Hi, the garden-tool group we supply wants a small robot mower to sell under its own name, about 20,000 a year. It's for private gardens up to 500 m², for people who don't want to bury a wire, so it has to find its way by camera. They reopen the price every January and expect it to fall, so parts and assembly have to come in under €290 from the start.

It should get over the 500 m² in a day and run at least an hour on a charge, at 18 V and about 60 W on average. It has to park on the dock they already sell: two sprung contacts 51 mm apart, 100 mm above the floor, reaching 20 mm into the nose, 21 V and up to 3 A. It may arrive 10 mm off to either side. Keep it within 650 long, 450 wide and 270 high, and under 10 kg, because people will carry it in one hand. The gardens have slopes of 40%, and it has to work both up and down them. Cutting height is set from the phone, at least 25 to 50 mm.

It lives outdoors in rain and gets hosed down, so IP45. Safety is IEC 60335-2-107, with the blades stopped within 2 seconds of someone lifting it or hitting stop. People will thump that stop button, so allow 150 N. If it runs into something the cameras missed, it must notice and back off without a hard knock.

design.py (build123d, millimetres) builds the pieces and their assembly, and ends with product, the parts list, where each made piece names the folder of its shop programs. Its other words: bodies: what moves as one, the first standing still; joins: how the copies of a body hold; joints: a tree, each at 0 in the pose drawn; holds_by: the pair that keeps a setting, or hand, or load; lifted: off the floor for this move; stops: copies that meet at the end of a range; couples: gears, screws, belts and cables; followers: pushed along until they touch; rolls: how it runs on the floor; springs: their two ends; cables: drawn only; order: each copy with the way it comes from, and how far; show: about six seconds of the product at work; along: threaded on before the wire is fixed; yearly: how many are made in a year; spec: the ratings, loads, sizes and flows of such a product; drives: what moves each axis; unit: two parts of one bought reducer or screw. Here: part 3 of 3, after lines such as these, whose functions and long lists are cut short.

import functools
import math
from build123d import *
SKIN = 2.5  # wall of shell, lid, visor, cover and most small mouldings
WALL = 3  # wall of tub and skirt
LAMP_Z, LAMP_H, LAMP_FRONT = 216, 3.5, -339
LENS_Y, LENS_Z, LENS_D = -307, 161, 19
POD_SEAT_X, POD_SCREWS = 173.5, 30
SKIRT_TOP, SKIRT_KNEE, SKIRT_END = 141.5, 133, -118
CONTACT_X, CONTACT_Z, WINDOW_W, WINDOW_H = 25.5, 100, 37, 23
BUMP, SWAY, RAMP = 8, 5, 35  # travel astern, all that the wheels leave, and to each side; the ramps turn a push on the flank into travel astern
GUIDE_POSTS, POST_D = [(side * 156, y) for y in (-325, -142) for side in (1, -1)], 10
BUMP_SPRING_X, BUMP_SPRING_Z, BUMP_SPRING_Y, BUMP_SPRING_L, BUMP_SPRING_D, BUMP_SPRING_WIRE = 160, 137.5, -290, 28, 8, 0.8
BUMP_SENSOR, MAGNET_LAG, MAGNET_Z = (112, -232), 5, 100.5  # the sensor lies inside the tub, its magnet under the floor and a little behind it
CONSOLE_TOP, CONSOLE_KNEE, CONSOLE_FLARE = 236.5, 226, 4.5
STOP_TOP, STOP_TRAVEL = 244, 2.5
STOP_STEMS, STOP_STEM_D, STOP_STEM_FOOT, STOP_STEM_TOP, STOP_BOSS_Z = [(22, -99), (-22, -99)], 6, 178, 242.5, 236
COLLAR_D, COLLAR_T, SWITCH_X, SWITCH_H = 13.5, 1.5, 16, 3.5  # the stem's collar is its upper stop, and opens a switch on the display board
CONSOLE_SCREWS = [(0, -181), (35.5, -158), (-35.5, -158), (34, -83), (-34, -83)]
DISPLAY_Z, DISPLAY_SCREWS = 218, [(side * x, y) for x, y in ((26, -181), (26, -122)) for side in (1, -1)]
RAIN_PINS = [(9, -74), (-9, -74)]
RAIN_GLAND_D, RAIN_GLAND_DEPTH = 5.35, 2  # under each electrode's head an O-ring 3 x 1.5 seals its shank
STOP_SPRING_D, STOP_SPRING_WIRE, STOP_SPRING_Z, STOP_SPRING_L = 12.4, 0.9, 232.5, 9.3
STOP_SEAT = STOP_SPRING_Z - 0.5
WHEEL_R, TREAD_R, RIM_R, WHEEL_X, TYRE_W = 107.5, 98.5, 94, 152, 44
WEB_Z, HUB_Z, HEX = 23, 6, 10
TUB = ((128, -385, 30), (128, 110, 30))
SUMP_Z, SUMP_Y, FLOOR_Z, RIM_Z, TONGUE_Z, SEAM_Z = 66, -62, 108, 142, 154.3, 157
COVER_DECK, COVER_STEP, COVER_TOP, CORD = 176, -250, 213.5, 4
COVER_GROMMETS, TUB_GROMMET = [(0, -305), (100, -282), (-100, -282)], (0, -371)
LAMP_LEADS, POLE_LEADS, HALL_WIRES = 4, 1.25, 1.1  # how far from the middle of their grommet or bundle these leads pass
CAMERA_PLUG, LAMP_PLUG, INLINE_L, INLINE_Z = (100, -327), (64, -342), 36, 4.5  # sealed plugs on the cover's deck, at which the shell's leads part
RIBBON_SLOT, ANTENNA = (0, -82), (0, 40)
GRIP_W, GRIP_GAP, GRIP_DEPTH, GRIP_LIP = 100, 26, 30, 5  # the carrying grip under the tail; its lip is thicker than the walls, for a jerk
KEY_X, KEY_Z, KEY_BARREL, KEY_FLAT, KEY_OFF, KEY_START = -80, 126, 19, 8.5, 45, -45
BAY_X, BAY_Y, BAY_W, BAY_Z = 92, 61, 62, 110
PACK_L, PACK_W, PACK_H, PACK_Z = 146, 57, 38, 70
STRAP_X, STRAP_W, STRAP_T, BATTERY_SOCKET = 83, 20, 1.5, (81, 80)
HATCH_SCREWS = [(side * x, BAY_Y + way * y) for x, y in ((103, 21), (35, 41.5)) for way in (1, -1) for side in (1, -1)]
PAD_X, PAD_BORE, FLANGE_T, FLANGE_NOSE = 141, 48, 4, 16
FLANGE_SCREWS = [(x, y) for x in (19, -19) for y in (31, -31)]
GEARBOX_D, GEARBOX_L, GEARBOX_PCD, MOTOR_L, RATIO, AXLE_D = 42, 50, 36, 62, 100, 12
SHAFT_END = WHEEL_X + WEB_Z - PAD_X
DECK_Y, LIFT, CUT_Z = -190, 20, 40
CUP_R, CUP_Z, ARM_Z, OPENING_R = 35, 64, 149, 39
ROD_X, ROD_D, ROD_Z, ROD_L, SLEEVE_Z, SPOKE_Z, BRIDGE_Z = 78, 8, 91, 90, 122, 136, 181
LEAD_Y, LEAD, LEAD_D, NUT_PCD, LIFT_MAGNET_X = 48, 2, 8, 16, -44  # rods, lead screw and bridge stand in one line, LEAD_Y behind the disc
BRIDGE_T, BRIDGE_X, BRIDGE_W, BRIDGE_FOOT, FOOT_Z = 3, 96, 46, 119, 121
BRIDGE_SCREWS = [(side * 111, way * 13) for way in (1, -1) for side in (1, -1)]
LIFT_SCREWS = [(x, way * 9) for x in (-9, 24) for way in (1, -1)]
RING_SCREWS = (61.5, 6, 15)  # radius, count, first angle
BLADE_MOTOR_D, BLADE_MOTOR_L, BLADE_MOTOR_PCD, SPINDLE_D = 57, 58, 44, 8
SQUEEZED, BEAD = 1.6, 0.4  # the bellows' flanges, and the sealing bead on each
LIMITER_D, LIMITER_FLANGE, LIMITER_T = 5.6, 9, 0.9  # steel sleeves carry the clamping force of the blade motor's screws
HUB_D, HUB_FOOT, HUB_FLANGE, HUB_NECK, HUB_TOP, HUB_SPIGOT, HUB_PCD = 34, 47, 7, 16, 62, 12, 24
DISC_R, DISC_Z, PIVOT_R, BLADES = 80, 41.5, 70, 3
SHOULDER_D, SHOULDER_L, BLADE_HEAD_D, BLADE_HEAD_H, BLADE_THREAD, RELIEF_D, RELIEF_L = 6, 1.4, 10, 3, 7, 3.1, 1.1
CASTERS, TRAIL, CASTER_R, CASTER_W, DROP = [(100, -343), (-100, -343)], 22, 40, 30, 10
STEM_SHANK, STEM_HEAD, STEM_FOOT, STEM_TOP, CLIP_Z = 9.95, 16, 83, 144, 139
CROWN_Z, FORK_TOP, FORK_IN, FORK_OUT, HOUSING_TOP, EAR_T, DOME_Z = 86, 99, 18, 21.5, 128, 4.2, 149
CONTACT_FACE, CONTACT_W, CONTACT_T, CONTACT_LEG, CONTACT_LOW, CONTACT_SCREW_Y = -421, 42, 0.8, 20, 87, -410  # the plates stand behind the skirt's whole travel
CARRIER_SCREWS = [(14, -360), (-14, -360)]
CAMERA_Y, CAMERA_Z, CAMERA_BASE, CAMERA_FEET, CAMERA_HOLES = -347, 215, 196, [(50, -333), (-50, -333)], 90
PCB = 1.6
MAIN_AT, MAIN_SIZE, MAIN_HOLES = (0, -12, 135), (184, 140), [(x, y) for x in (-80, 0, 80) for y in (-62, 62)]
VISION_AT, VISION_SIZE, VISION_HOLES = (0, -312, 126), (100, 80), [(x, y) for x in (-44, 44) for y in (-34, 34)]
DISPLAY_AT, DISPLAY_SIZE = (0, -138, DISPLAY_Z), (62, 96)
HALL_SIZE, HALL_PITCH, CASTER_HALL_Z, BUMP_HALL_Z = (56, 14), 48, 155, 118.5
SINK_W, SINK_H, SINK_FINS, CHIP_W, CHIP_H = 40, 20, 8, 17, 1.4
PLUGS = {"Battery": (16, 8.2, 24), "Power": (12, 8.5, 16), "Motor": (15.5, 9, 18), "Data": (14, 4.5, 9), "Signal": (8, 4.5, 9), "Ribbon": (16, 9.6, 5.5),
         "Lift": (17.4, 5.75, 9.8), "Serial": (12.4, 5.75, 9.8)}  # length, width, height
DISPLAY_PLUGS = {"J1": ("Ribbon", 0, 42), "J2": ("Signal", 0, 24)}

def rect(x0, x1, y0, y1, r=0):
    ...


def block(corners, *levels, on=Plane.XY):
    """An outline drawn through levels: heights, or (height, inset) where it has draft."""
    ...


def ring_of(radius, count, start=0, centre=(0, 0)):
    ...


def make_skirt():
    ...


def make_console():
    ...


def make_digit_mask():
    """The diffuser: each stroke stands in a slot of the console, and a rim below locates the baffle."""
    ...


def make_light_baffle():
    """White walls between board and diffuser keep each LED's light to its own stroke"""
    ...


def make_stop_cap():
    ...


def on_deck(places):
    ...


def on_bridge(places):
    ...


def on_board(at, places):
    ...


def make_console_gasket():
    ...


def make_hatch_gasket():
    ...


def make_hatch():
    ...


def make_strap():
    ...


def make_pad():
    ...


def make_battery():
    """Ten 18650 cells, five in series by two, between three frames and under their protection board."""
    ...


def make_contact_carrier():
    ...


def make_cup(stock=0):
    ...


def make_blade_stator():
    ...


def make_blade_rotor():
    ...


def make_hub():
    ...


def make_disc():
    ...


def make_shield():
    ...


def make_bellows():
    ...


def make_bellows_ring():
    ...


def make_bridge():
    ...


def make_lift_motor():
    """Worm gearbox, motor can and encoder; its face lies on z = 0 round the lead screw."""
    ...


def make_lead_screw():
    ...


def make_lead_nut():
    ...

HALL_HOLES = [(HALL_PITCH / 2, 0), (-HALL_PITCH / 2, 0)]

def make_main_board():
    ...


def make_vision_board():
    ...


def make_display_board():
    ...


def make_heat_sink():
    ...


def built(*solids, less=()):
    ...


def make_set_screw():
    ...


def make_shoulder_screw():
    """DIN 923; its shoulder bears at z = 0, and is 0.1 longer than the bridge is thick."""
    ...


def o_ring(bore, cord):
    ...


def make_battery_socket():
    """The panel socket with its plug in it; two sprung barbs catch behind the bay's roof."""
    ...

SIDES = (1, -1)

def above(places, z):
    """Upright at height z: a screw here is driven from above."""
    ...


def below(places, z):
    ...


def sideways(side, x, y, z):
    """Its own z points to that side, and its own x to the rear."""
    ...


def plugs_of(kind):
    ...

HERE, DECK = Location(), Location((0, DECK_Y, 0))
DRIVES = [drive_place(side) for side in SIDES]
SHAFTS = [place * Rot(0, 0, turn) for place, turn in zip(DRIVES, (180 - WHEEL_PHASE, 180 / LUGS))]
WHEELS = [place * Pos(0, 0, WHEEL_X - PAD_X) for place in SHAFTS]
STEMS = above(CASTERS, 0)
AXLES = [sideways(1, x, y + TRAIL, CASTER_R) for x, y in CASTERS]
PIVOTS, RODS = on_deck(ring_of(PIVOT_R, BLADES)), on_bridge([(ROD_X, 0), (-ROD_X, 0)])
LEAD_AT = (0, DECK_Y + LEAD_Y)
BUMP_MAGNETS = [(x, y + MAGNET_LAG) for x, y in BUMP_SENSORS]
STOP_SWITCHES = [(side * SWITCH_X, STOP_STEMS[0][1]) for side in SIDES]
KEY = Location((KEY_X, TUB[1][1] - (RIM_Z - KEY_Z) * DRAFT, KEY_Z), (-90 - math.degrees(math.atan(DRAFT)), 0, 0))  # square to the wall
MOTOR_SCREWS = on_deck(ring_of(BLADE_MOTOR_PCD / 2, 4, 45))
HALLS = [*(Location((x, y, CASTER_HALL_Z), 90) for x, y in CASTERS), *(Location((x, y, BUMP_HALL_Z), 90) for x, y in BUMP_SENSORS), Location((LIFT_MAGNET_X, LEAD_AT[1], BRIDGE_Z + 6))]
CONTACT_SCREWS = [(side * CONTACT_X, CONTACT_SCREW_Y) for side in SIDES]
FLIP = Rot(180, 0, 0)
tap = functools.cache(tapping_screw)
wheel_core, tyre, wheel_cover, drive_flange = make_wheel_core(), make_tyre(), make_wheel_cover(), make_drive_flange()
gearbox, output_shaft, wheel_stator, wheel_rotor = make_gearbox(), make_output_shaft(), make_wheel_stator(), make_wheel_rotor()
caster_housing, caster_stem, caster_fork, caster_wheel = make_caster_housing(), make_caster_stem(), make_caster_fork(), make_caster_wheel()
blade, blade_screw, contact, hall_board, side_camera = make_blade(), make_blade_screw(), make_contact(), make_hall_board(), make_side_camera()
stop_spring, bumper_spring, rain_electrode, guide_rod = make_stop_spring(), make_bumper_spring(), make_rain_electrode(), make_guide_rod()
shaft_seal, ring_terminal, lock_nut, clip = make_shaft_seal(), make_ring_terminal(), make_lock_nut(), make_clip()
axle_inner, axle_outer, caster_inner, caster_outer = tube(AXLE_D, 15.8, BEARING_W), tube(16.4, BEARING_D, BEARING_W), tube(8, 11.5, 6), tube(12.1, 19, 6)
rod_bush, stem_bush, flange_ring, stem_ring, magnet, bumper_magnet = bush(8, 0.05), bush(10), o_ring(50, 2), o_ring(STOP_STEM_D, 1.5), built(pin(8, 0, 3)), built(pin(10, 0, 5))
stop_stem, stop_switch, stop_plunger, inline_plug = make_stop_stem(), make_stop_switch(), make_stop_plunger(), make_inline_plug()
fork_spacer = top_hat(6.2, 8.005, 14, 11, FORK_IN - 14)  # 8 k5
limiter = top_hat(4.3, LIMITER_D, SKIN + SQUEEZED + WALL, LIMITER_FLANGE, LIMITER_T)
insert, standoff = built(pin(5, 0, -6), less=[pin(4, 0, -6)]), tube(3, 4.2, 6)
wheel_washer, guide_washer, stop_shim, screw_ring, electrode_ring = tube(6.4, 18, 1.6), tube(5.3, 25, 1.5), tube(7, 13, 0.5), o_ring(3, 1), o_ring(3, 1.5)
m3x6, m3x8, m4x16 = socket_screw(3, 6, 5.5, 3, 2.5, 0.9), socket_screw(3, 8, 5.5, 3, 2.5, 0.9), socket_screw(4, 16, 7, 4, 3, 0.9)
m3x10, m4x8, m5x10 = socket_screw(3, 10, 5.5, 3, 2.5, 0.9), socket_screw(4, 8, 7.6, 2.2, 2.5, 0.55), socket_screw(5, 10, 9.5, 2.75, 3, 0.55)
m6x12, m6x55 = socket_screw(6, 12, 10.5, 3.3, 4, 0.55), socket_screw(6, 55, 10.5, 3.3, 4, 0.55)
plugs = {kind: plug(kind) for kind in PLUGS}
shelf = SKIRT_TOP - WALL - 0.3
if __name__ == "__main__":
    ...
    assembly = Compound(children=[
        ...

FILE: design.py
        *[p * tap(3.5, 13) for p in above(CAMERA_FEET, CAMERA_BASE + 2)],  # Bracket screw
        HERE * make_console(),  # Console-1
        Location((0, 0, COVER_TOP)) * make_console_gasket(),  # Console gasket-1
        *[p * tap(2.9, 13) for p in below(CONSOLE_SCREWS, COVER_TOP - SKIN)],  # Console screw
        HERE * make_digit_mask(),  # Digit mask-1
        HERE * make_light_baffle(),  # Light baffle-1
        *[p * rain_electrode for p in above(RAIN_PINS, CONSOLE_TOP)],  # Rain electrode
        *[p * electrode_ring for p in above(RAIN_PINS, CONSOLE_TOP - RAIN_GLAND_DEPTH + 0.8)],  # Electrode O-ring
        HERE * make_stop_cap(),  # Stop cap-1
        *[p * stop_spring for p in above(STOP_STEMS, STOP_SPRING_Z)],  # Stop spring
        *[p * stop_shim for p in above(STOP_STEMS, STOP_SEAT)],  # Stop shim
        *[p * stem_ring for p in above(STOP_STEMS, STOP_SEAT - 1)],  # Stop O-ring
        *[p * stop_stem for p in above(STOP_STEMS, 0)],  # Stop stem
        *[p * stop_switch for p in above(STOP_SWITCHES, DISPLAY_Z + PCB)],  # Stop switch
        *[p * stop_plunger for p in above(STOP_SWITCHES, DISPLAY_Z + PCB)],  # Stop plunger
        Location(DISPLAY_AT) * make_display_board(),  # Display board-1
        *[p * tap(2.9, 9.5) for p in below(DISPLAY_SCREWS, DISPLAY_Z)],  # Display screw
        HERE * make_skirt(),  # Skirt-1
        *[Location((s * BUMP_SPRING_X, BUMP_SPRING_Y, BUMP_SPRING_Z), (-90, 0, 0)) * bumper_spring for s in SIDES],  # Bumper spring
        *[p * bumper_magnet for p in above(BUMP_MAGNETS, MAGNET_Z)],  # Bumper magnet
        *[p * guide_washer for p in below(GUIDE_POSTS, shelf)],  # Guide washer
        *[p * tap(4.2, 13) for p in below(GUIDE_POSTS, shelf - 1.5)],  # Guide screw
        HERE * make_contact_carrier(),  # Contact carrier-1
        *[Location((s * CONTACT_X, CONTACT_FACE + CONTACT_T, FLOOR_Z), -90) * contact for s in SIDES],  # Charging plate
        *[p * ring_terminal for p in above(CONTACT_SCREWS, FLOOR_Z + CONTACT_T)],  # Ring terminal
        *[p * tap(3.5, 13) for p in above(CONTACT_SCREWS, FLOOR_Z + CONTACT_T + 0.6)],  # Contact screw
        *[p * tap(3.5, 13) for p in below(CARRIER_SCREWS, FLOOR_Z - SKIN)],  # Carrier screw
        Location((0, BAY_Y, PACK_Z)) * make_battery(),  # Battery-1
        Location((0, BAY_Y, BAY_Z - 3)) * make_pad(),  # Battery pad-1
        Location((*BATTERY_SOCKET, BAY_Z)) * make_battery_socket(),  # Battery socket-1
        Location((0, BAY_Y, PACK_Z - STRAP_T)) * make_strap(),  # Battery strap-1
        *[p * tap(4.2, 13) for p in below([(STRAP_X, BAY_Y), (-STRAP_X, BAY_Y)], PACK_Z - STRAP_T)],  # Strap screw
        Location((0, 0, SUMP_Z - 1.4)) * make_hatch_gasket(),  # Hatch gasket-1
        HERE * make_hatch(),  # Battery hatch-1
        *[p * tap(4.2, 16) for p in below(HATCH_SCREWS, SUMP_Z - 1.4 - SKIN)],  # Hatch screw
        Location(MAIN_AT) * make_main_board(),  # Main board-1
        *[p * tap(2.9, 9.5) for p in above(on_board(MAIN_AT, MAIN_HOLES), MAIN_AT[2] + PCB)],  # Main board screw
        Location(VISION_AT) * make_vision_board(),  # Vision board-1
        Location(VISION_AT) * Pos(0, 0, PCB) * built(block(rect(-CHIP_W / 2, CHIP_W / 2, -CHIP_W / 2, CHIP_W / 2), 0, CHIP_H)),  # Vision processor-1
        Location(VISION_AT) * Pos(0, 0, PCB + CHIP_H) * make_heat_sink(),  # Heat sink-1
        *[p * tap(2.9, 9.5) for p in above(on_board(VISION_AT, VISION_HOLES), VISION_AT[2] + PCB)],  # Vision board screw
        *[p * hall_board for p in HALLS],  # Hall board
        *[p * Pos(x, y, PCB) * tap(2.9, 9.5) for p in HALLS[:4] for x, y in HALL_HOLES],  # Hall screw
        *[HALLS[4] * Pos(x, y, -6) * standoff for x, y in HALL_HOLES],  # Standoff
        *[HALLS[4] * Pos(x, y, PCB) * m3x6 for x, y in HALL_HOLES],  # Standoff screw
        *[p * plugs["Battery"] for _, _, p in plugs_of("Battery")],  # Battery plug
        *[p * plugs["Power"] for _, _, p in plugs_of("Power")],  # Power plug
        *[p * plugs["Motor"] for _, _, p in plugs_of("Motor")],  # Motor plug
        *[p * plugs["Data"] for _, _, p in plugs_of("Data")],  # Data plug
        *[p * plugs["Signal"] for _, _, p in plugs_of("Signal")],  # Signal plug
        *[p * plugs["Ribbon"] for _, _, p in plugs_of("Ribbon")],  # Ribbon plug
        *[p * plugs["Lift"] for _, _, p in plugs_of("Lift")],  # Lift plug
        *[p * plugs["Serial"] for _, _, p in plugs_of("Serial")],  # Serial plug
        *[p * drive_flange for p in DRIVES],  # Drive flange
        *[p * Pos(0, 0, 0.75) * flange_ring for p in DRIVES],  # Flange O-ring
        *[p * Pos(x, y, FLANGE_T) * tap(4.2, 16) for p in DRIVES for x, y in FLANGE_SCREWS],  # Flange screw
        *[p * Pos(0, 0, 2) * axle_outer for p in DRIVES],  # Axle bearing outer
        *[p * Pos(0, 0, 2) * axle_inner for p in DRIVES],  # Axle bearing inner
        *[p * Pos(0, 0, FLANGE_NOSE - 0.3) * FLIP * shaft_seal for p in DRIVES],  # Axle seal
        *[p * Pos(x, y, 0.375) * screw_ring for p in DRIVES for x, y in ring_of(GEARBOX_PCD / 2, 4, 45)],  # Screw O-ring
        *[p * gearbox for p in DRIVES],  # Wheel gearbox
        *[p * Pos(x, y, FLANGE_T) * m3x10 for p in DRIVES for x, y in ring_of(GEARBOX_PCD / 2, 4, 45)],  # Gearbox screw
        *[p * wheel_stator for p in DRIVES],  # Wheel stator
        *[p * wheel_rotor for p in DRIVES],  # Wheel rotor
        *[p * output_shaft for p in SHAFTS],  # Output shaft
        *[p * wheel_core for p in WHEELS],  # Wheel core
        *[p * tyre for p in WHEELS],  # Tyre
        *[p * Pos(0, 0, WEB_Z + WALL) * wheel_washer for p in WHEELS],  # Wheel washer
        *[p * Pos(0, 0, WEB_Z + WALL + 1.6) * m6x12 for p in WHEELS],  # Wheel screw
        *[p * wheel_cover for p in WHEELS],  # Wheel cover
        *[p * guide_rod for p in above(RODS, ROD_Z)],  # Guide rod
        Location((*RODS[1], BRIDGE_Z + BRIDGE_T)) * m5x10,  # Rod screw-1
        Location((*RODS[0], BRIDGE_Z)) * make_shoulder_screw(),  # Rod shoulder screw-1
        Location((*LEAD_AT, 0)) * make_bridge(),  # Lift bridge-1
        *[p * tap(4.2, 13) for p in above(on_bridge(BRIDGE_SCREWS), FOOT_Z + BRIDGE_T)],  # Bridge screw
        Location((*LEAD_AT, BRIDGE_Z + BRIDGE_T)) * make_lift_motor(),  # Lift motor-1
        *[p * m3x8 for p in below(on_bridge(LIFT_SCREWS), BRIDGE_Z)],  # Lift motor screw
        Location((*LEAD_AT, BRIDGE_Z + BRIDGE_T)) * make_lead_screw(),  # Lead screw-1
        Location((*LEAD_AT, ARM_Z)) * make_lead_nut(),  # Lead nut-1
        *[p * tap(2.9, 9.5) for p in above(ring_of(NUT_PCD / 2, 2, 0, LEAD_AT), ARM_Z + 3.5)],  # Nut screw
        DECK * make_cup(),  # Motor cup-1
        *[p * rod_bush for p in below(RODS, SLEEVE_Z) + above(RODS, BRIDGE_Z - LIFT - 1)],  # Rod bush
        DECK * Pos(LIFT_MAGNET_X, LEAD_Y, ARM_Z + 1) * magnet,  # Lift magnet-1
        DECK * Pos(0, 0, CUP_Z + WALL - 0.575) * o_ring(52, 1.5),  # Cup O-ring-1
        DECK * make_blade_stator(),  # Blade stator-1
        DECK * make_blade_rotor(),  # Blade rotor-1
        DECK * make_bellows(),  # Bellows-1
        DECK * make_bellows_ring(),  # Bellows ring-1
        *[p * tap(3.5, 13) for p in below(on_deck(ring_of(*RING_SCREWS)), FLOOR_Z - SQUEEZED - SKIN)],  # Ring screw
        DECK * make_shield(),  # Blade shield-1
        *[p * limiter for p in below(MOTOR_SCREWS, CUP_Z - SQUEEZED - SKIN)],  # Compression limiter
        *[p * m4x16 for p in below(MOTOR_SCREWS, CUP_Z - SQUEEZED - SKIN - LIMITER_T)],  # Blade motor screw
        DECK * make_hub(),  # Disc hub-1
        sideways(-1, 0.5 - SPINDLE_D / 2 - 10, DECK_Y, HUB_FOOT + HUB_FLANGE / 2) * make_set_screw(),  # Set screw-1
        DECK * make_disc(),  # Cutting disc-1
        *[p * m4x8 for p in below(on_deck(ring_of(HUB_PCD / 2, 3)), HUB_FOOT - SKIN)],  # Disc screw
        *[p * insert for p in below(PIVOTS, DISC_Z)],  # Blade insert
        *[Location((x, y, DISC_Z - SHOULDER_L), 360 / BLADES * k) * blade for k, (x, y) in enumerate(PIVOTS)],  # Blade
        *[p * blade_screw for p in below(PIVOTS, DISC_Z)],  # Blade screw
        *[p * caster_housing for p in STEMS],  # Caster housing
        *[p * Pos(0, way * HALL_PITCH / 2, FLOOR_Z - EAR_T) * FLIP * tap(4.2, 16) for p in STEMS for way in SIDES],  # Housing screw
        *[p * stem_bush for p in below(CASTERS, FORK_TOP + 1) + above(CASTERS, HOUSING_TOP)],  # Stem bush
        *[p * caster_stem for p in STEMS],  # Caster stem
        *[p * Pos(0, 0, CLIP_Z) * clip for p in STEMS],  # Stem clip
        *[p * Pos(0, 0, STEM_TOP) * magnet for p in STEMS],  # Stem magnet
        *[p * caster_fork for p in STEMS],  # Caster fork
        *[p * caster_wheel for p in AXLES],  # Caster wheel
        *[p * Pos(0, 0, z) * caster_outer for p in AXLES for z in (8, -14)],  # Caster bearing outer
        *[p * Pos(0, 0, z) * caster_inner for p in AXLES for z in (8, -14)],  # Caster bearing inner
        *[p * turn * Pos(0, 0, 14) * fork_spacer for p in AXLES for turn in (HERE, FLIP)],  # Fork spacer
        *[p * Pos(0, 0, FORK_OUT) * m6x55 for p in AXLES],  # Caster axle
        *[p * Pos(0, 0, -FORK_OUT) * FLIP * lock_nut for p in AXLES],  # Axle nut
    ])


# ---------------------------------------------------------------- the product
GREY, DARK, BLACK = "#9a9a9c plastic", "#38383a plastic", "black plastic"
UP, DOWN, AHEAD, ASTERN = [0, 0, 1], [0, 0, -1], [0, -1, 0], [0, 1, 0]
WHEEL_UNIT = "brushless planetary gearbox motor 42 mm, 18 V 30 W, 100:1, with Hall sensors"
BLADE_UNIT = "brushless motor 57 mm, 18 V 60 W, 2850 rpm, sealed ball bearings, Hall sensors"
LIFT_UNIT = "worm gear motor with lead screw Tr8 x 2 and nut, 18 V 3 W, 90 rpm, with encoder"
KEY_UNIT = "key switch 19 mm, IP67, off - on - start with spring return, key comes out at off, 24 V 4 A"
STOP_UNIT = "detector switch for printed boards, normally closed, 5 x 4 x 3.5, opens at 1 of 2.8 travel, 5 V 10 mA"
MADE = {  # material and finish; the folder is the name in small letters. The visor is smoked and the digit mask milky, and both let light through
    "Tub": ("ABS V0", "#2c2e30 plastic"), "Inner cover": ("ABS V0", "#34363a plastic"), "Shell": ("ASA", GREY), "Lid": ("ASA", GREY), "Visor": ("PC", "#0c100c plastic"),
    "Left pod": ("ASA", "#808280 plastic"), "Right pod": ("ASA", "#808280 plastic"), "Skirt": ("PP", DARK), "Console": ("ASA", "#8c8c8e plastic"), "Digit mask": ("PC", "white plastic"),
    "Stop cap": ("ASA", "#f02848 plastic"), "Console gasket": ("foam", "black foam"), "Stop spring": ("stainless steel 304", "stainless steel"), "Bumper spring": ("stainless steel 304", "stainless steel"),
    "Stop stem": ("stainless steel 304", "stainless steel"), "Light baffle": ("ABS V0", "white plastic"), "Dam gasket": ("foam", "black foam"),
    "Rain electrode": ("stainless steel 304", "stainless steel"), "Camera bracket": ("aluminium 5052-H32", "aluminium"), "Contact carrier": ("PBT-GF30", BLACK), "Charging plate": ("brass C260", "nickel"),
    "Battery pad": ("foam", "black foam"), "Battery strap": ("stainless steel 304", "stainless steel"), "Hatch gasket": ("foam", "black foam"), "Battery hatch": ("ABS V0", "#2c2e30 plastic"),
    "Main board": ("FR4", "green"), "Vision board": ("FR4", "green"), "Display board": ("FR4", "green"), "Hall board": ("FR4", "green"), "Heat sink": ("aluminium 6063-T6", "aluminium"),
    "Drive flange": ("aluminium A380", "aluminium"), "Wheel core": ("PP-GF30", BLACK), "Tyre": ("TPE", "#303032 rubber"), "Wheel cover": ("ASA", "#747674 plastic"),
    "Lift bridge": ("aluminium 5052-H32", "aluminium"), "Motor cup": ("PA6-GF30", BLACK), "Bellows": ("rubber EPDM", "black rubber"), "Bellows ring": ("PA6-GF30", BLACK), "Blade shield": ("PP", BLACK),
    "Disc hub": ("aluminium 6061-T6", "aluminium"), "Cutting disc": ("PA6-GF30", BLACK), "Blade": ("stainless steel 420", "stainless steel"), "Blade screw": ("bolt steel 23MnB4", "zinc steel"),
    "Caster housing": ("PA6-GF30", BLACK), "Caster stem": ("stainless steel 304", "stainless steel"), "Caster fork": ("PA6-GF30", BLACK), "Caster wheel": ("PP", BLACK)}
STANDARD = {
    "TAPPING 4.2x13": ("Cover screw", "Guide screw", "Strap screw", "Bridge screw", "Lid screw"), "TAPPING 4.2x16": ("Shell screw", "Hatch screw", "Flange screw", "Housing screw"),
    "TAPPING 3.5x13": ("Bracket screw", "Contact screw", "Carrier screw", "Ring screw"), "TAPPING 2.9x13": ("Console screw",),
    "TAPPING 2.9x9.5": ("Pod screw", "Display screw", "Main board screw", "Vision board screw", "Hall screw", "Nut screw"),
    "ISO4762 M3x6": ("Standoff screw",), "ISO4762 M3x8": ("Camera screw", "Lift motor screw"), "ISO4762 M3x10": ("Gearbox screw",), "ISO4762 M4x16": ("Blade motor screw",),
    "ISO7380 M4x8": ("Disc screw",), "ISO7380 M5x10": ("Rod screw",), "ISO7380 M6x12": ("Wheel screw",), "ISO7380 M6x55": ("Caster axle",), "ISO7040 M6": ("Axle nut",), "ISO4026 M4x10": ("Set screw",),
    "DIN6799 8": ("Stem clip",), "INSERT M4x6": ("Blade insert",), "STANDOFF M3x6": ("Standoff",), "MAGNET 8x3": ("Lift magnet", "Stem magnet"), "MAGNET 10x5": ("Bumper magnet",),
    "BEARING 6901": ("Axle bearing outer", "Axle bearing inner"), "ORING 50x2": ("Flange O-ring",), "ORING 6x1.5": ("Stop O-ring",),
    "ORING 52x1.5": ("Cup O-ring",), "ORING 3x1": ("Screw O-ring",), "ORING 3x1.5": ("Electrode O-ring",)}


def unit(name, material, finish, grams, **more):
    return {"bought": name, "material": material, "finish": finish, "grams": grams, **more}


def tapped(d, pitch, places, mouth, end):
    return [{"male": False, "d": d, "pitch": pitch, "from": [x, y, mouth], "to": [x, y, end]} for x, y in places]


UNITS = {
    "Wheel gearbox": unit(WHEEL_UNIT, "steel", "steel", 270, threads=tapped(3, 0.5, ring_of(GEARBOX_PCD / 2, 4, 45), 0, -8)),
    "Output shaft": unit(WHEEL_UNIT, "steel", "steel", 100, threads=tapped(6, 1, [(0, 0)], SHAFT_END, SHAFT_END - 12)),
    "Wheel stator": unit(WHEEL_UNIT, "steel", "blackened steel", 270), "Wheel rotor": unit(WHEEL_UNIT, "steel", "steel", 110),
    "Blade stator": unit(BLADE_UNIT, "steel", "blackened steel", 450, threads=tapped(4, 0.7, ring_of(BLADE_MOTOR_PCD / 2, 4, 45), CUP_Z + WALL, CUP_Z + WALL + 10)),
    "Blade rotor": unit(BLADE_UNIT, "steel", "steel", 180),
    "Lift motor": unit(LIFT_UNIT, "steel", "zinc steel", 160, threads=tapped(3, 0.5, LIFT_SCREWS, 0, 7)),
    "Lead screw": unit(LIFT_UNIT, "stainless steel", "stainless steel", 35), "Lead nut": unit(LIFT_UNIT, "brass", "brass", 12),
    "Guide rod": unit("dowel pin ISO 8735 8 m6 x 90, hardened and ground, with M5 internal thread", "steel", "steel", 34, threads=tapped(5, 0.8, [(0, 0)], ROD_L, ROD_L - 10)),
    "Rod shoulder screw": unit("slotted pan head screw with shoulder DIN 923 M5 x 3", "steel", "zinc steel", 3.7, threads=[{"male": True, "d": 5, "pitch": 0.8, "from": [0, 0, 0], "to": [0, 0, -7]}]),
    "Compression limiter": unit("flanged compression limiter M4, 4.3 x 5.6 x 8, flange 9, knurled", "stainless steel", "stainless steel", 0.9),
    "Key switch": unit(KEY_UNIT, "zinc alloy", "chrome", 26, threads=[{"male": True, "d": KEY_BARREL, "pitch": 1, "from": [0, 0, 0], "to": [0, 0, -12]}]),
    "Key": unit(KEY_UNIT, "brass", "nickel", 20), "Key switch nut": unit(KEY_UNIT, "brass", "nickel", 3.4, threads=tapped(KEY_BARREL, 1, [(0, 0)], 0, 3)),
    "Stop switch": unit(STOP_UNIT, "PA6", BLACK, 0.1), "Stop plunger": unit(STOP_UNIT, "acetal", "white plastic", 0.01),
    "Inline plug": unit("in-line connector, 5-way, keyed plug and socket, IP67, 2 A, in a self-adhesive clip", "PA6", BLACK, 4),
    "Battery": unit("lithium-ion battery pack 18 V 5 Ah, 5S2P 18650, with protection board, thermistor and fuse", "plastic", "#3c5cc8 plastic", 540),
    "Battery socket": unit("panel connector and plug, keyed, two poles of 30 A and a sense pin", "PA6", "yellow plastic", 9),
    "Stereo camera": unit("stereo camera module with fill light, IP67, USB, 5 V 2 W", "aluminium", BLACK, 75, threads=tapped(3, 0.5, [(way * CAMERA_HOLES / 2, 0) for way in SIDES], 0, 8)),
    "Side camera": unit("camera module with sealed glass lens, IP67, USB, 5 V 0.5 W", "plastic", "#101810 plastic", 12),
    "Left lamp": unit("flexible LED strip 3.4 x 4.7 x 65, IP67, 5 V 0.3 W", "PVC", "white plastic", 1.5), "Right lamp": unit("flexible LED strip 3.4 x 4.7 x 65, IP67, 5 V 0.3 W", "PVC", "white plastic", 1.5),
    "Satellite antenna": unit("two-band RTK satellite receiver with patch antenna, self-adhesive, 5 V 0.4 W", "plastic", BLACK, 45),
    "Vision processor": unit("vision processor with memory and converters in one package, BGA 17 x 17, 5 V 3 W", "plastic", BLACK, 1),
    "Battery plug": unit("XT60 connector, board header and keyed plug, 30 A", "PA6", "yellow plastic", 7),
    "Power plug": unit("JST VH 3-way connector, header and keyed plug, 10 A", "PA6", "white plastic", 2), "Motor plug": unit("Micro-Fit 8-way connector, header and keyed plug, 8 A", "PA6", BLACK, 3),
    "Data plug": unit("JST PH 6-way connector, header and keyed plug, 2 A", "PA6", "white plastic", 0.8), "Signal plug": unit("JST PH 3-way connector, header and keyed plug, 2 A", "PA6", "white plastic", 0.5),
    "Lift plug": unit("JST XH 6-way connector, header and keyed plug, 3 A", "PA6", "white plastic", 1.4), "Serial plug": unit("JST XH 4-way connector, header and keyed plug, 3 A", "PA6", "white plastic", 1),
    "Ribbon plug": unit("JST PH 6-way connector, side entry, header and keyed plug, 2 A", "PA6", "white plastic", 1), "Ring terminal": unit("crimp ring terminal M3.5, bare", "copper", "tin", 0.6),
    "Cord seal": unit("sponge sealing cord 4 mm, closed-cell EPDM foam, endless 1440", "foam", "white foam", 9), "Vent": unit("membrane vent, snap-in, for a 12 mm hole, IP67", "PA6", BLACK, 1),
    # Behind each grommet a cable tie takes the pull off the plugs, and is not drawn
    "Tub grommet": unit("rubber grommet, blind, for an 8 mm hole, 8 x 5, 1.5 mm panel", "rubber", "black rubber", 0.5, flexible=True),
    **{name: unit("rubber grommet, blind, for a 16 mm hole, 16 x 12, 1.5 mm panel", "rubber", "black rubber", 1.5, flexible=True) for name in ("Camera grommet", "Side grommet")},
    "Caster bearing outer": unit("sealed ball bearing 698-2RS, 8 x 19 x 6", "steel", "steel", 6), "Caster bearing inner": unit("sealed ball bearing 698-2RS, 8 x 19 x 6", "steel", "steel", 2),
    "Axle seal": unit("rotary shaft seal 12 x 22 x 7, type AS, nbr", "rubber", "black rubber", 4.1),
    "Rod bush": unit("flanged plain bush 8 x 10 x 10, flange 15, plastic", "filled pa6 with solid lubricant", "dark grey plastic", 0.55),
    "Stem bush": unit("flanged plain bush 10 x 12 x 10, flange 18, plastic", "filled pa6 with solid lubricant", "dark grey plastic", 0.71),
    "Fork spacer": unit("flanged bearing spacer M6, bore 6.2, 8 x 14 with a flange 11 x 4, aluminium", "aluminium", "aluminium", 1.4),
    "Wheel washer": unit("large or penny washer ISO7093 M6, 18 x 1.6, zinc steel", "steel", "zinc steel", 2.8), "Guide washer": unit("large or penny washer M5, 25 x 1.5, zinc steel", "steel", "zinc steel", 5.5),
    "Stop shim": unit("shim ring 7 x 13 x 0.5, stainless steel, DIN 988", "stainless steel", "stainless steel", 0.4)}
PIECES = {**{name: {"folder": name.lower().replace(" ", "_"), "material": material, "finish": finish} for name, (material, finish) in MADE.items()},
          **{name: {"bought": size} for size, names in STANDARD.items() for name in names}, **UNITS}
for name in ("Gearbox screw", "Blade motor screw", "Disc screw", "Wheel screw", "Caster axle", "Axle nut", "Set screw", "Stem clip", "Camera screw", "Contact screw"):  # these get wet
    PIECES[name].update(material="stainless steel", finish="stainless steel")
# The screws of wheels, gearboxes, rods, blade motor, hub, disc and blades have a locking patch on their threads, which is not drawn
PIECES["Blade screw"]["threads"] = [{"male": True, "d": 4, "pitch": 0.7, "from": [0, 0, -RELIEF_L], "to": [0, 0, -BLADE_THREAD]}]


def copies(name, last, first=1):
    return [f"{name}-{k}" for k in range(first, last + 1)]


def put(names, way=UP, travel=60, **more):
    return {"put": [names] if isinstance(names, str) else names, "from": way, "travel": travel, **more}


def group(name, first, *steps):
    return {"group": name, "steps": [{"put": [first] if isinstance(first, str) else first}, *steps]}


def caster_bearing_steps(k, out):
    """The spacer is pressed into the loose bearing, whose inner ring lies on a hollow anvil; then both go into the wheel, pressed on the outer ring."""
    return [group(f"caster bearing {k}", [f"Caster bearing outer-{k}", f"Caster bearing inner-{k}"], put(f"Fork spacer-{k}", out, 25)), put(f"@caster bearing {k}", out, 25)]


BOARDS = ["Main board-1", "Vision board-1", "Display board-1", *copies("Hall board", 5)]
PLUG_COPIES = {(BOARDS[k], ref): (f"{kind} plug-{n + 1}", place) for kind in PLUGS for n, (k, ref, place) in enumerate(plugs_of(kind))}


def plugs_on(board_copy):
    return [name for (on, _), (name, _) in PLUG_COPIES.items() if on == board_copy]


def socket(k, ref):
    """Where a lead enters the plug ref of board k, from above."""
    name, place = PLUG_COPIES[BOARDS[k], ref]
    return (place.position.X, place.position.Y, place.position.Z + PLUGS[name.split()[0]][2])


def into(k, ref, z, dx=0):
    """The last two corners of a lead that comes down from height z into a plug."""
    x, y, top = socket(k, ref)
    return (x + dx, y, z), (x + dx, y, top)


def out_of(k, ref, z, dx=0):
    return into(k, ref, z, dx)[::-1]


def lead(d, colour, *corners, on="frame"):
    """A cable along corners, each rounded to 3.3 diameters. If it starts on a moving body, it hangs in a free bow in place of its second bend."""
    points = [Vector(*corner) for corner in corners]
    ways = [(b - a).normalized() for a, b in zip(points, points[1:])]
    through = [(on, points[0], ways[0])]
    for k, (corner, a, b) in enumerate(zip(points[1:], ways, ways[1:])):
        run, body = 3.3 * d * math.tan(math.radians(a.get_angle(b)) / 2), "frame" if k else on
        through += [] if on != "frame" and k == 1 else [(body, corner - a * run, a), (body, corner + b * run, b)]
    through.append(("frame", points[-1], ways[-1]))
    return {"d": d, "finish": colour + " rubber", "through": [[body, [round(v, 2) for v in p], [round(v, 3) for v in way]] for body, p, way in through]}


def three_wires(*corners):
    """Supply, signal and ground of a Hall board, side by side."""
    ends = (0, len(corners) - 1)
    return [lead(1, colour, *((x + dx, y + dy, z + dz * (k not in ends)) for k, (x, y, z) in enumerate(corners)))
            for colour, (dx, dy), dz in zip(("red", "yellow", "black"), ring_of(HALL_WIRES, 3), (1, 0, -1))]


def side_leads(s, motor, bump, caster, camera, lamp, hall):
    """What each side has. Camera and lamp part at a plug on the cover's deck; a loop before it lets the shell be lifted 150, and one behind it the cover 120."""
    (lx, ly), (gx, gy), (cx, cy), (px, py), end, z = COVER_GROMMETS[0], COVER_GROMMETS[1], CAMERA_PLUG, LAMP_PLUG, INLINE_L / 2, COVER_DECK + INLINE_Z
    side = lambda *corners: [(s * x, y, height) for x, y, height in corners]
    return [lead(5, "black", *side((PAD_X - GEARBOX_L - MOTOR_L, -8, WHEEL_R), (10, -8, WHEEL_R), (10, -44, WHEEL_R), (108, -44, WHEEL_R), (108, -44, 178)), *into(0, motor, 178)),
            *three_wires(*out_of(hall + 2, "J1", 164), *side((116, -190, 164), (116, -100, 164)), *into(0, bump, 164)),
            *three_wires(*out_of(hall, "J1", 171), *side((112, -300, 171), (112, -110, 171)), *into(0, caster, 171)),
            lead(2.2, "black", *side((POD_SEAT_X - 11, LENS_Y, LENS_Z), (145, LENS_Y, LENS_Z), (145, LENS_Y, 183), (116, LENS_Y, 183), (116, -262, z), (84, -262, z), (84, -368, z), (cx, -368, z), (cx, cy - end, z))),
            lead(2.2, "black", *side((cx, cy + end, z), (cx, cy + end + 4, z), (gx, gy - 11, 186), (gx, gy, 186), (gx, gy, 152), (82, -300, 152), (82, -368, 152), (54, -368, 152), (54, -304, 152)), *into(1, camera, 152)),
            lead(1.6, "white", *side((147, -280, LAMP_Z), (128, -277, LAMP_Z), (14, -275, 199), (14, -287, 199), (px, -287, 199), (px, -302, 199), (px, -312, z), (px, py + end, z))),
            lead(1.6, "white", *side((px, py - end, z), (px, -369, z), (30, -369, z), (30, -330, 185), (lx + LAMP_LEADS, ly, 185), (lx + LAMP_LEADS, ly, 166), (20, -366, 166), (62, -366, 166), (62, -292, 166)), *into(1, lamp, 166))]

def pack_lead(d, colour, dz):
    """It runs the whole length of the pack, so that the pack comes out of its bay before it is unplugged."""
    return lead(d, colour, (8 - PACK_L / 2, BAY_Y + 25, PACK_Z + 30 + dz), (BATTERY_SOCKET[0] - 4, BAY_Y + 25, PACK_Z + 30 + dz))


def pole_leads(s, colour):
    """What each pole has: from the pack to its plug and on to the board, from a rain electrode, and from a charging plate, with a loop that lets the carrier be brought out."""
    (bx, by), (gx, gy), (rx, ry) = BATTERY_SOCKET, TUB_GROMMET, RAIN_PINS[0]
    loop = [(s * x, -391, z) for x, z in ((CONTACT_X, 110.3), (62, 110.3), (62, 128), (8, 128), (8, 98.5))]
    return [pack_lead(3, colour, 3 * s),
            lead(3, colour, (bx, by - 4 * s, BAY_Z + 9), (bx, by - 4 * s, 174 - 2 * s), *into(0, "J1", 174 - 2 * s, -3.6 * s)),
            lead(1.2, colour, (s * rx, ry, CONSOLE_TOP - 10), (s * rx, ry, 222.3), (s * (rx + 0.5), -90, 222.3), (s * (rx + 0.5), -102, 233), *into(2, "J2", 233, 2 * s)),
            lead(2, colour, (s * CONTACT_X, CONTACT_SCREW_Y + 12, 110.3), *loop, (gx + POLE_LEADS * s, gy, 98.5), (gx + POLE_LEADS * s, gy, 146 + 1.5 * s),
                 (-76, -360, 146 + 1.5 * s), (-80, -290, 146 + 1.5 * s), (-119, -250, 146 + 1.5 * s), (-119, 10, 146 + 1.5 * s), *into(0, "J2", 168 + 2 * s, -4 * s))]


# Rails. VM, 18 V 16 A: the pack, through the main board's J1 (30 A) and a 20 A blade fuse; its thermistor goes to J16. The dock's 21 V 3 A: the charging plates, J2, a 5 A fuse,
#   a diode and a switch. VB, 18 V 7.7 A: VM through the relay K1 (16 A), for the blade. VW, 18 V 7 A: VM through the relay K2 (16 A), for wheels and lift.
#   VL, 18 V 0.7 A: pack or dock, whichever is higher, through a 2 A fuse and the key switch (J15); so the dock wakes a flat mower, and with the key out nothing draws current.
#   5 V 3 A: the step-down converter U1 on VL, for the relays and the display board (J7), and through a switch for vision board (J8) and satellite receiver (J14).
#   3.3 V 0.5 A: U2, for controller, Hall sensors and encoder.
# Motors. Left and right wheel, 1.7 A, limited to 3.3 A: U7 and U8 (8 A), J3 and J4; they have no brakes, the drivers short the windings. Blade, 3.3 A, limited to 7.7 A:
#   U9 (8 A), J5; K1 at rest brakes it through 1.2 ohms, with 6 A at first, in under 2 s. Each lead holds three phases and three Hall lines.
#   Lift, 0.2 A, limited to 0.3 A: U10 (3.6 A), J6, with its encoder's two lines.
# Sensors. Bumper Hall boards J9 and J10, caster Hall boards J11 and J12, lift Hall board J13; stereo camera, side cameras and lamps J2 to J6 of the vision board;
#   rain electrodes J2 of the display board. The satellite receiver gets its RTK corrections from the dock, over the vision board's radio and J14.
# Stop button. Each stem opens a switch of its own, whose line runs in the ribbon to J7 and clears a latch (U15, U16). Either latch drops both relays, with no controller
#   between; a broken line does the same. Only the key, turned to "start" at the mower, sets the latches again.
# Plugs. The lift (J6), the ribbon (J7) and the two serial leads (J8, J14) each have a plug that fits no socket of the others; J8 and J14 have one pin-out.
#   On the vision board the serial lead (J1) fits none of the cameras' sockets, which have one pin-out.
# What hangs from the inner cover has a loop, so that it is plugged in with the cover held 120 above the tub.
CABLES = [
    *side_leads(1, "J3", "J9", "J11", "J3", "J5", 3), *side_leads(-1, "J4", "J10", "J12", "J4", "J6", 4), *pole_leads(1, "red"), *pole_leads(-1, "black"),
    pack_lead(1.2, "yellow", 0), lead(1.2, "yellow", (*BATTERY_SOCKET, BAY_Z + 9), (*BATTERY_SOCKET, 160), (92, 72, 160), *into(0, "J16", 160)),
    lead(3, "grey", tuple((KEY * Pos(0, 0, -32)).position), (KEY_X, 66, KEY_Z + 1.1), (KEY_X, 66, 158), (-40, 72, 158), *into(0, "J15", 158)),
    lead(5, "black", (-14, DECK_Y - 5, CUP_Z + WALL + BLADE_MOTOR_L), (-14, DECK_Y - 5, ARM_Z + 5), (-100, -225, 158), (-106, -170, 158), (-106, -95, 160), *into(0, "J5", 178), on="deck"),
    lead(4, "black", (70, LEAD_AT[1] + 4, 196.4), (104, LEAD_AT[1] + 4, 196.4), (104, -108, 172), *into(0, "J6", 172)),
    *three_wires(*out_of(7, "J1", 205), (-50, -112, 205), (-50, -112, 158), *into(0, "J13", 158)),
    lead(4, "blue", *out_of(1, "J1", 158), (106, -250, 158), (106, -110, 158), *into(0, "J8", 162)),
    lead(4, "black", (0, CAMERA_Y, CAMERA_Z), (*COVER_GROMMETS[0], CAMERA_Z), (*COVER_GROMMETS[0], 158), (0, -262, 158), (-70, -262, 158), (-70, -346, 158), *into(1, "J2", 158)),
    *(lead(1, "white", (x, DISPLAY_AT[1] + DISPLAY_PLUGS["J1"][2] + PLUGS["Ribbon"][1] / 2, DISPLAY_Z + 4.4), (x, RIBBON_SLOT[1], DISPLAY_Z + 4.4), (x, RIBBON_SLOT[1], 180),
           (x + 8, 10, 180), (x + 8, 10, 166), *into(0, "J7", 166, x)) for x in (-5, -3, -1, 1, 3, 5)),
    lead(3, "black", (*ANTENNA, COVER_TOP - SKIN - 13), (*ANTENNA, 185), (-70, 40, 185), (-70, 88, 180), (-16, 88, 172), *into(0, "J14", 168))]

DRIVE_STEPS = [step for k, side in zip((1, 2), SIDES) for out, back in [([side, 0, 0], [-side, 0, 0])] for step in (
    group(f"motor {k}", [f"{name}-{k}" for name in ("Wheel gearbox", "Output shaft", "Wheel stator", "Wheel rotor")],
          put([f"Axle bearing outer-{k}", f"Axle bearing inner-{k}"], out, 40)),  # drawn on by the shaft's own thread, which spares the gearbox
    group(f"drive {k}", f"Drive flange-{k}", put(f"Axle seal-{k}", out, 20), put(copies("Screw O-ring", 4 * k, 4 * k - 3), back, 20), put(f"@motor {k}", back),
          put(copies("Gearbox screw", 4 * k, 4 * k - 3), out, 30), put(f"Flange O-ring-{k}", back, 130)),
    put(f"@drive {k}", out, 160), put(copies("Flange screw", 4 * k, 4 * k - 3), out, 30))]
CASTER_STEPS = [step for k in (1, 2) for step in (
    group(f"swivel {k}", f"Caster fork-{k}", put(f"Caster stem-{k}", DOWN, 120),
          group(f"housing {k}", f"Caster housing-{k}", put(f"Stem bush-{k}", DOWN, 20), put(f"Stem bush-{k + 2}", UP, 20)), put(f"@housing {k}"),
          put(f"Stem clip-{k}", [-1, 0, 0], 25), put(f"Stem magnet-{k}", UP, 10)),
    put(f"@swivel {k}", DOWN, 90), put(copies("Housing screw", 2 * k, 2 * k - 1), DOWN, 90),
    group(f"caster wheel {k}", f"Caster wheel-{k}", *caster_bearing_steps(2 * k - 1, [1, 0, 0]), *caster_bearing_steps(2 * k, [-1, 0, 0])),
    put(f"@caster wheel {k}", DOWN, 70), put(f"Caster axle-{k}", [1, 0, 0], 60), put(f"Axle nut-{k}", [-1, 0, 0], 15))]
WHEEL_STEPS = [step for k, side in zip((1, 2), SIDES) for out in [[side, 0, 0]] for step in (
    group(f"wheel {k}", f"Wheel core-{k}", {"put": [f"Tyre-{k}"], "in_place": "poured"}),  # it is injected round the core in a second mould
    put(f"@wheel {k}", out), put(f"Wheel washer-{k}", out, 30), put(f"Wheel screw-{k}", out, 40), put(f"Wheel cover-{k}", out, 30))]
BOARD_EXTRAS = {"Vision board-1": [put("Vision processor-1", UP, 20), put("Heat sink-1", UP, 30)], "Display board-1": [put([f"Stop switch-{k}", f"Stop plunger-{k}"], UP, 20) for k in (1, 2)]}
BOARD_STEPS = [group(name, name, put(plugs_on(name), UP, 25), *BOARD_EXTRAS.get(name, [])) for name in BOARDS]
ORDER = [
    {"put": ["Tub-1"]}, put("Tub grommet-1", DOWN, 20), put("Battery socket-1", DOWN), put(["Key switch-1", "Key-1"], ASTERN), put("Key switch nut-1", AHEAD, 32),
    group("lift", "Lift bridge-1", put(copies("Standoff", 2), DOWN, 20), put(["Lift motor-1", "Lead screw-1"], UP, 80), put(copies("Lift motor screw", 4), DOWN, 80),
          put(copies("Guide rod", 2), DOWN, 30), put(["Rod screw-1", "Rod shoulder screw-1"], UP, 30), BOARD_STEPS[7], put("@Hall board-5", UP, 30), put(copies("Standoff screw", 2), UP, 30),
          group("deck", "Motor cup-1", put(copies("Rod bush", 2), DOWN, 80), put(copies("Rod bush", 4, 3), UP, 20), put("Lift magnet-1", UP, 20), put("Cup O-ring-1", UP, 100),
                put(["Blade stator-1", "Blade rotor-1"], UP, 120), put("Lead nut-1", UP, 25), put(copies("Nut screw", 2), UP, 25)),
          put("@deck", DOWN, 90)),  # the lead screw is run into its nut by the motor
    put("@lift", UP, 170), put(copies("Bridge screw", 4), UP, 100),
    put("Bellows-1", DOWN, 80), put("Bellows ring-1", DOWN, 80), put(copies("Ring screw", 6), DOWN, 80), put("Disc hub-1", DOWN, 30), put("Set screw-1", [-1, 0, 0], 20),
    group("shield", "Blade shield-1", put(copies("Compression limiter", 4), DOWN, 20)), put("@shield", DOWN, 40), put(copies("Blade motor screw", 4), DOWN, 40),
    *DRIVE_STEPS, *CASTER_STEPS,
    *BOARD_STEPS[:2], put("@Main board-1", UP, 90), put(copies("Main board screw", 6), UP, 90), put("@Vision board-1", UP, 90), put(copies("Vision board screw", 4), UP, 90),
    *(step for k in range(4) for step in (BOARD_STEPS[3 + k], put(f"@Hall board-{k + 1}", UP, 70))), put(copies("Hall screw", 8), UP, 70),
    group("cover", "Inner cover-1", put("Cord seal-1", DOWN, 20), put(["Camera grommet-1", *copies("Side grommet", 2)], UP, 50), put(copies("Vent", 2), UP, 20), put("Satellite antenna-1", DOWN, 80),
          put(copies("Inline plug", 4), UP, 30), put("Console gasket-1", UP, 20),
          group("console", "Console-1", put("Digit mask-1", DOWN, 30), put(copies("Electrode O-ring", 2), UP, 20), put(copies("Rain electrode", 2), UP, 20),
                put(copies("Stop stem", 2), DOWN, 40), put(copies("Stop O-ring", 2), UP, 20),
                put(copies("Stop shim", 2), UP, 20), put(copies("Stop spring", 2), UP, 20), put("Stop cap-1", UP, 30), put("Light baffle-1", DOWN, 30),
                BOARD_STEPS[2], put("@Display board-1", DOWN, 60), put(copies("Display screw", 4), DOWN, 50)),
          put("@console", UP, 50), put(copies("Console screw", len(CONSOLE_SCREWS)), DOWN, 80),
          group("camera", "Camera bracket-1", put("Stereo camera-1", AHEAD, 30), put(copies("Camera screw", 2), ASTERN, 40)), put("@camera", UP, 40), put(copies("Bracket screw", 2), UP, 50)),
    put("@cover", UP, 80), put(copies("Cover screw", 14), UP, 100),
    put("Battery pad-1", DOWN), put("Battery-1", DOWN), put("Battery strap-1", DOWN, 30), put(copies("Strap screw", 2), DOWN, 30),
    group("hatch", "Battery hatch-1", put("Hatch gasket-1", UP, 20)), put("@hatch", DOWN, 20), put(copies("Hatch screw", len(HATCH_SCREWS)), DOWN, 30),
    group("bumper", "Skirt-1", put(copies("Bumper magnet", 2), UP, 20), put(copies("Bumper spring", 2), UP, 20)),
    {"put": ["@bumper"], "path": [[0, 0, -4], [0, -11, 0], [0, 0, -150]]},  # offered up ahead of its place, pushed back against its springs, and lifted onto the posts
    put(copies("Guide washer", 4), DOWN, 110), put(copies("Guide screw", 4), DOWN, 110),
    group("shell", "Shell-1", put("Dam gasket-1", DOWN, 70), put("Left pod-1", [1, 0, 0], 30), put("Right pod-1", [-1, 0, 0], 30), put("Side camera-1", [-1, 0, 0], 30), put("Side camera-2", [1, 0, 0], 30),
          put(copies("Pod screw", 2), [-1, 0, 0], 30), put(copies("Pod screw", 4, 3), [1, 0, 0], 30),
          group("visor", "Visor-1", put("Left lamp-1", [1, 0, 0], 20), put("Right lamp-1", [-1, 0, 0], 20)), put("@visor"), put("Lid-1"), put(copies("Lid screw", 4), DOWN, 100)),
    put("@shell", UP, 120), put(copies("Shell screw", 6), DOWN, 120),
    group("contacts", "Contact carrier-1", put(copies("Charging plate", 2), UP, 30), put(copies("Ring terminal", 2), UP, 20), put(copies("Contact screw", 2), UP, 30)),
    put("@contacts", DOWN, 80), put(copies("Carrier screw", 2), DOWN, 80),
    *WHEEL_STEPS,
    group("disc", "Cutting disc-1", put(copies("Blade insert", 3), DOWN, 20)), put("@disc", DOWN, 30), put(copies("Disc screw", 3), DOWN, 30),
    put(copies("Blade", 3), DOWN, 20), put(copies("Blade screw", 3), DOWN, 20)]
NAMED = (("left", 1, 1), ("right", 2, -1))

product = {
    "name": "Robot lawn mower with camera visor", "yearly": 20000, "pieces": PIECES,
    "bodies": {
        "frame": ["Tub-1"],
        **{f"{name} wheel": [f"{piece}-{k}" for piece in ("Wheel core", "Tyre", "Wheel cover", "Wheel washer", "Wheel screw", "Output shaft", "Axle bearing inner")] for name, k, _ in NAMED},
        **{f"{name} rotor": [f"Wheel rotor-{k}"] for name, k, _ in NAMED},
        "deck": ["Motor cup-1", "Blade stator-1", "Blade shield-1", "Lead nut-1", "Lift magnet-1", "Cup O-ring-1", *copies("Rod bush", 4), *copies("Nut screw", 2),
                 *copies("Compression limiter", 4), *copies("Blade motor screw", 4)],
        "lead screw": ["Lead screw-1"],
        "disc": ["Cutting disc-1", "Disc hub-1", "Blade rotor-1", "Set screw-1", *copies("Disc screw", 3), *copies("Blade insert", 3), *copies("Blade screw", 3)],
        **{f"blade {k}": [f"Blade-{k}"] for k in (1, 2, 3)},
        **{f"{name} caster": [*(f"{piece}-{k}" for piece in ("Caster fork", "Caster stem", "Stem clip", "Stem magnet", "Caster axle", "Axle nut")),
                              *copies("Caster bearing inner", 2 * k, 2 * k - 1), *copies("Fork spacer", 2 * k, 2 * k - 1)] for name, k, _ in NAMED},
        **{f"{name} caster wheel": [f"Caster wheel-{k}", *copies("Caster bearing outer", 2 * k, 2 * k - 1)] for name, k, _ in NAMED},
        "bumper": ["Skirt-1", *copies("Bumper magnet", 2)],
        "stop button": ["Stop cap-1", *copies("Stop spring", 2), *copies("Stop stem", 2)],
        **{f"{name} stop switch": [f"Stop plunger-{k}"] for name, k, _ in NAMED},
        "key": ["Key-1"]},
    # The blades' inserts are knurled and melted in, the standoffs clinched, and the heat sink is bonded with heat-conducting adhesive
    # The three gaskets are self-adhesive. A sealing adhesive runs all round the visor's edge and along the lid's rear seam, and is not drawn
    "joins": [
        ["Visor-1", "Shell-1", "glue"], ["Left lamp-1", "Visor-1", "glue"], ["Right lamp-1", "Visor-1", "glue"], ["Left pod-1", "Shell-1", "glue"], ["Right pod-1", "Shell-1", "glue"],
        ["Digit mask-1", "Console-1", "glue"], ["Satellite antenna-1", "Inner cover-1", "glue"], ["Battery socket-1", "Tub-1", "snap"],
        ["Vision processor-1", "Vision board-1", "solder"], ["Heat sink-1", "Vision processor-1", "glue"], ["Lift magnet-1", "Motor cup-1", "glue"],
        ["Battery pad-1", "Tub-1", "glue"], ["Lid-1", "Visor-1", "glue"], ["Hatch gasket-1", "Battery hatch-1", "glue"], ["Console gasket-1", "Inner cover-1", "glue"], ["Dam gasket-1", "Shell-1", "glue"],
        *([f"{a}-{k}", b, how] for k in (1, 2, 3, 4) for a, b, how in (
            ("Inline plug", "Inner cover-1", "glue"), ("Compression limiter", "Blade shield-1", "press"), ("Fork spacer", f"Caster bearing inner-{k}", "press"))),
        *([name, on, "solder"] for (on, _), (name, _) in PLUG_COPIES.items()),
        *([f"{a}-{k}", b if b[-1].isdigit() else f"{b}-{k}", how] for k in (1, 2) for a, b, how in (
            ("Tyre", "Wheel core", "overmould"), ("Wheel cover", "Wheel core", "snap"), ("Axle bearing inner", "Output shaft", "press"),
            ("Axle seal", "Drive flange", "press"), ("Standoff", "Lift bridge-1", "press"), ("Rain electrode", "Console-1", "press"), ("Bumper magnet", "Skirt-1", "press"),
            ("Caster stem", "Caster fork", "press"), ("Stem magnet", "Caster stem", "glue"), ("Stop stem", "Stop cap-1", "press"), ("Stop switch", "Display board-1", "solder"), ("Vent", "Inner cover-1", "snap"))),
        *([f"Rod bush-{k}", "Motor cup-1", "press"] for k in (1, 2, 3, 4)), *([f"Stem bush-{k}", f"Caster housing-{2 - k % 2}", "press"] for k in (1, 2, 3, 4)),
        *([f"Caster bearing outer-{k}", f"Caster wheel-{(k + 1) // 2}", "press"] for k in (1, 2, 3, 4)), *([f"Blade insert-{k}", "Cutting disc-1", "press"] for k in (1, 2, 3))],
    "joints": [
        *({"name": f"{name} {what}", "type": "hinge", "on": "frame", "moves": f"{name} {what}", "at": [side * x, 0, WHEEL_R], "axis": [1, 0, 0]} for what, x in (("wheel", PAD_X + 5), ("rotor", 60)) for name, _, side in NAMED),
        {"name": "lift", "type": "slide", "on": "frame", "moves": "deck", "at": [*LEAD_AT, ARM_Z], "axis": UP, "range": [-LIFT, LIFT]},
        {"name": "lead screw", "type": "hinge", "on": "frame", "moves": "lead screw", "at": [*LEAD_AT, BRIDGE_Z + 10], "axis": UP},
        {"name": "disc", "type": "hinge", "on": "deck", "moves": "disc", "at": [0, DECK_Y, CUP_Z + 8], "axis": UP},
        *({"name": f"blade {k + 1}", "type": "hinge", "on": "disc", "moves": f"blade {k + 1}", "at": [x, y, CUT_Z + 0.4], "axis": UP} for k, (x, y) in enumerate(PIVOTS)),
        *({"name": f"{name} caster", "type": "turn-slide", "on": "frame", "moves": f"{name} caster", "at": [*CASTERS[k - 1], FLOOR_Z], "axis": UP, "range": [-DROP, 0], "lifted": True, "holds_by": "load"} for name, k, _ in NAMED),
        *({"name": f"{name} caster wheel", "type": "hinge", "on": f"{name} caster", "moves": f"{name} caster wheel", "at": list(AXLES[k - 1].position), "axis": [1, 0, 0]} for name, k, _ in NAMED),
        {"name": "bumper", "type": "slide", "on": "frame", "moves": "bumper", "at": [0, -230, SKIRT_TOP], "axis": ASTERN, "range": [0, BUMP]},
        {"name": "stop button", "type": "slide", "on": "frame", "moves": "stop button", "at": [0, STOP_STEMS[0][1], STOP_TOP], "axis": DOWN, "range": [0, STOP_TRAVEL]},
        *({"name": f"{name} stop switch", "type": "slide", "on": "frame", "moves": f"{name} stop switch", "at": [*STOP_SWITCHES[k - 1], DISPLAY_Z + PCB + SWITCH_H], "axis": DOWN,
           "range": [0, STOP_TRAVEL + 0.3]} for name, k, _ in NAMED),
        {"name": "key", "type": "hinge", "on": "frame", "moves": "key", "at": list(KEY.position), "axis": list(KEY.z_axis.direction), "range": [KEY_START, KEY_OFF], "holds_by": ["Key switch-1", "Key-1"]}],
    "followers": [{"joint": f"{name} stop switch", "between": [f"Stop plunger-{k}", f"Stop stem-{k}"], "toward": -1} for name, k, _ in NAMED],
    "stops": [
        {"joint": "lift", "at": -LIFT, "between": ["Rod bush-1", "Tub-1"]}, {"joint": "lift", "at": LIFT, "between": ["Rod bush-3", "Lift bridge-1"]},
        *(stop for name, k, _ in NAMED for stop in ({"joint": f"{name} caster.slide", "at": 0, "between": [f"Caster fork-{k}", f"Stem bush-{k}"]},
                                                    {"joint": f"{name} caster.slide", "at": -DROP, "between": [f"Stem clip-{k}", f"Stem bush-{k + 2}"]})),
        *({"joint": "bumper", "at": at, "between": ["Skirt-1", "Tub-1"]} for at in (0, BUMP)),
        {"joint": "stop button", "at": 0, "between": ["Stop stem-1", "Console-1"]}, {"joint": "stop button", "at": STOP_TRAVEL, "between": ["Stop cap-1", "Console-1"]}],
    "couples": [
        *({"follows": f"{name} rotor", "drive": f"{name} wheel", "ratio": RATIO, "between": [f"Wheel rotor-{k}", f"Output shaft-{k}"], "unit": True} for name, k, _ in NAMED),
        {"follows": "lead screw", "drive": "lift", "ratio": -360 / LEAD, "between": ["Lead screw-1", "Lead nut-1"], "unit": True}],
    "drives": [
        *({"joint": f"{name} wheel", "by": [f"Wheel stator-{k}", f"Wheel rotor-{k}"], "rated": 4.5, "peak": 9, "speed": 240} for name, k, _ in NAMED),
        {"joint": "disc", "by": ["Blade stator-1", "Blade rotor-1"], "rated": 0.16, "peak": 0.4, "speed": 17100},
        {"joint": "lift", "by": ["Lift motor-1", "Lead screw-1"], "rated": 60, "peak": 120, "speed": 3}],
    "springs": [
        *({"copy": f"Bumper spring-{k}", "from": ["bumper", [side * BUMP_SPRING_X, BUMP_SPRING_Y, BUMP_SPRING_Z]], "to": ["frame", [side * BUMP_SPRING_X, BUMP_SPRING_Y + BUMP_SPRING_L, BUMP_SPRING_Z]]} for _, k, side in NAMED),
        *({"copy": f"Stop spring-{k + 1}", "from": ["frame", [x, y, STOP_SPRING_Z]], "to": ["stop button", [x, y, STOP_SPRING_Z + STOP_SPRING_L]]} for k, (x, y) in enumerate(STOP_STEMS)),
        # The bellows is a seal that follows the deck, clamped at both flanges, and no spring
        {"copy": "Bellows-1", "from": ["frame", [0, DECK_Y, FLOOR_Z]], "to": ["deck", [0, DECK_Y, CUP_Z - SQUEEZED]]}],
    "rolls": {"along": AHEAD, "wheels": [*([f"{name} wheel", f"Tyre-{k}"] for name, k, _ in NAMED), *([f"{name} caster wheel", f"Caster wheel-{k}"] for name, k, _ in NAMED)]},
    "cables": CABLES, "order": ORDER,
    "show": [{"move": {"key": KEY_START}, "seconds": 0.3}, {"move": {"key": 0, "lift": LIFT}, "seconds": 0.7}, {"move": {"lift": -LIFT / 2, "disc": 1080}, "seconds": 1},
             {"move": {"roll": 600, "disc": 6480}, "seconds": 2.5, "steady": True}, {"move": {"bumper": BUMP, "roll": 620, "disc": 7200}, "seconds": 0.3},
             {"move": {"bumper": 0, "roll": 400, "disc": 9000, "left caster.turn": 180, "right caster.turn": 180}, "seconds": 1.2}, {"move": {"stop button": STOP_TRAVEL, "disc": 9360}, "seconds": 0.5}],
    "spec": {"size": [400, 587, 244], "grams": 9000, "volts": 18, "watts": 60, "ip": 45, "run_hours": 1,
             "loads": [{"on": "Tub-1", "newtons": 90, "way": ASTERN, "at": [0, TUB[1][1] + GRIP_GAP, RIM_Z - GRIP_DEPTH / 2]}]}}  # the mower hangs from its grip
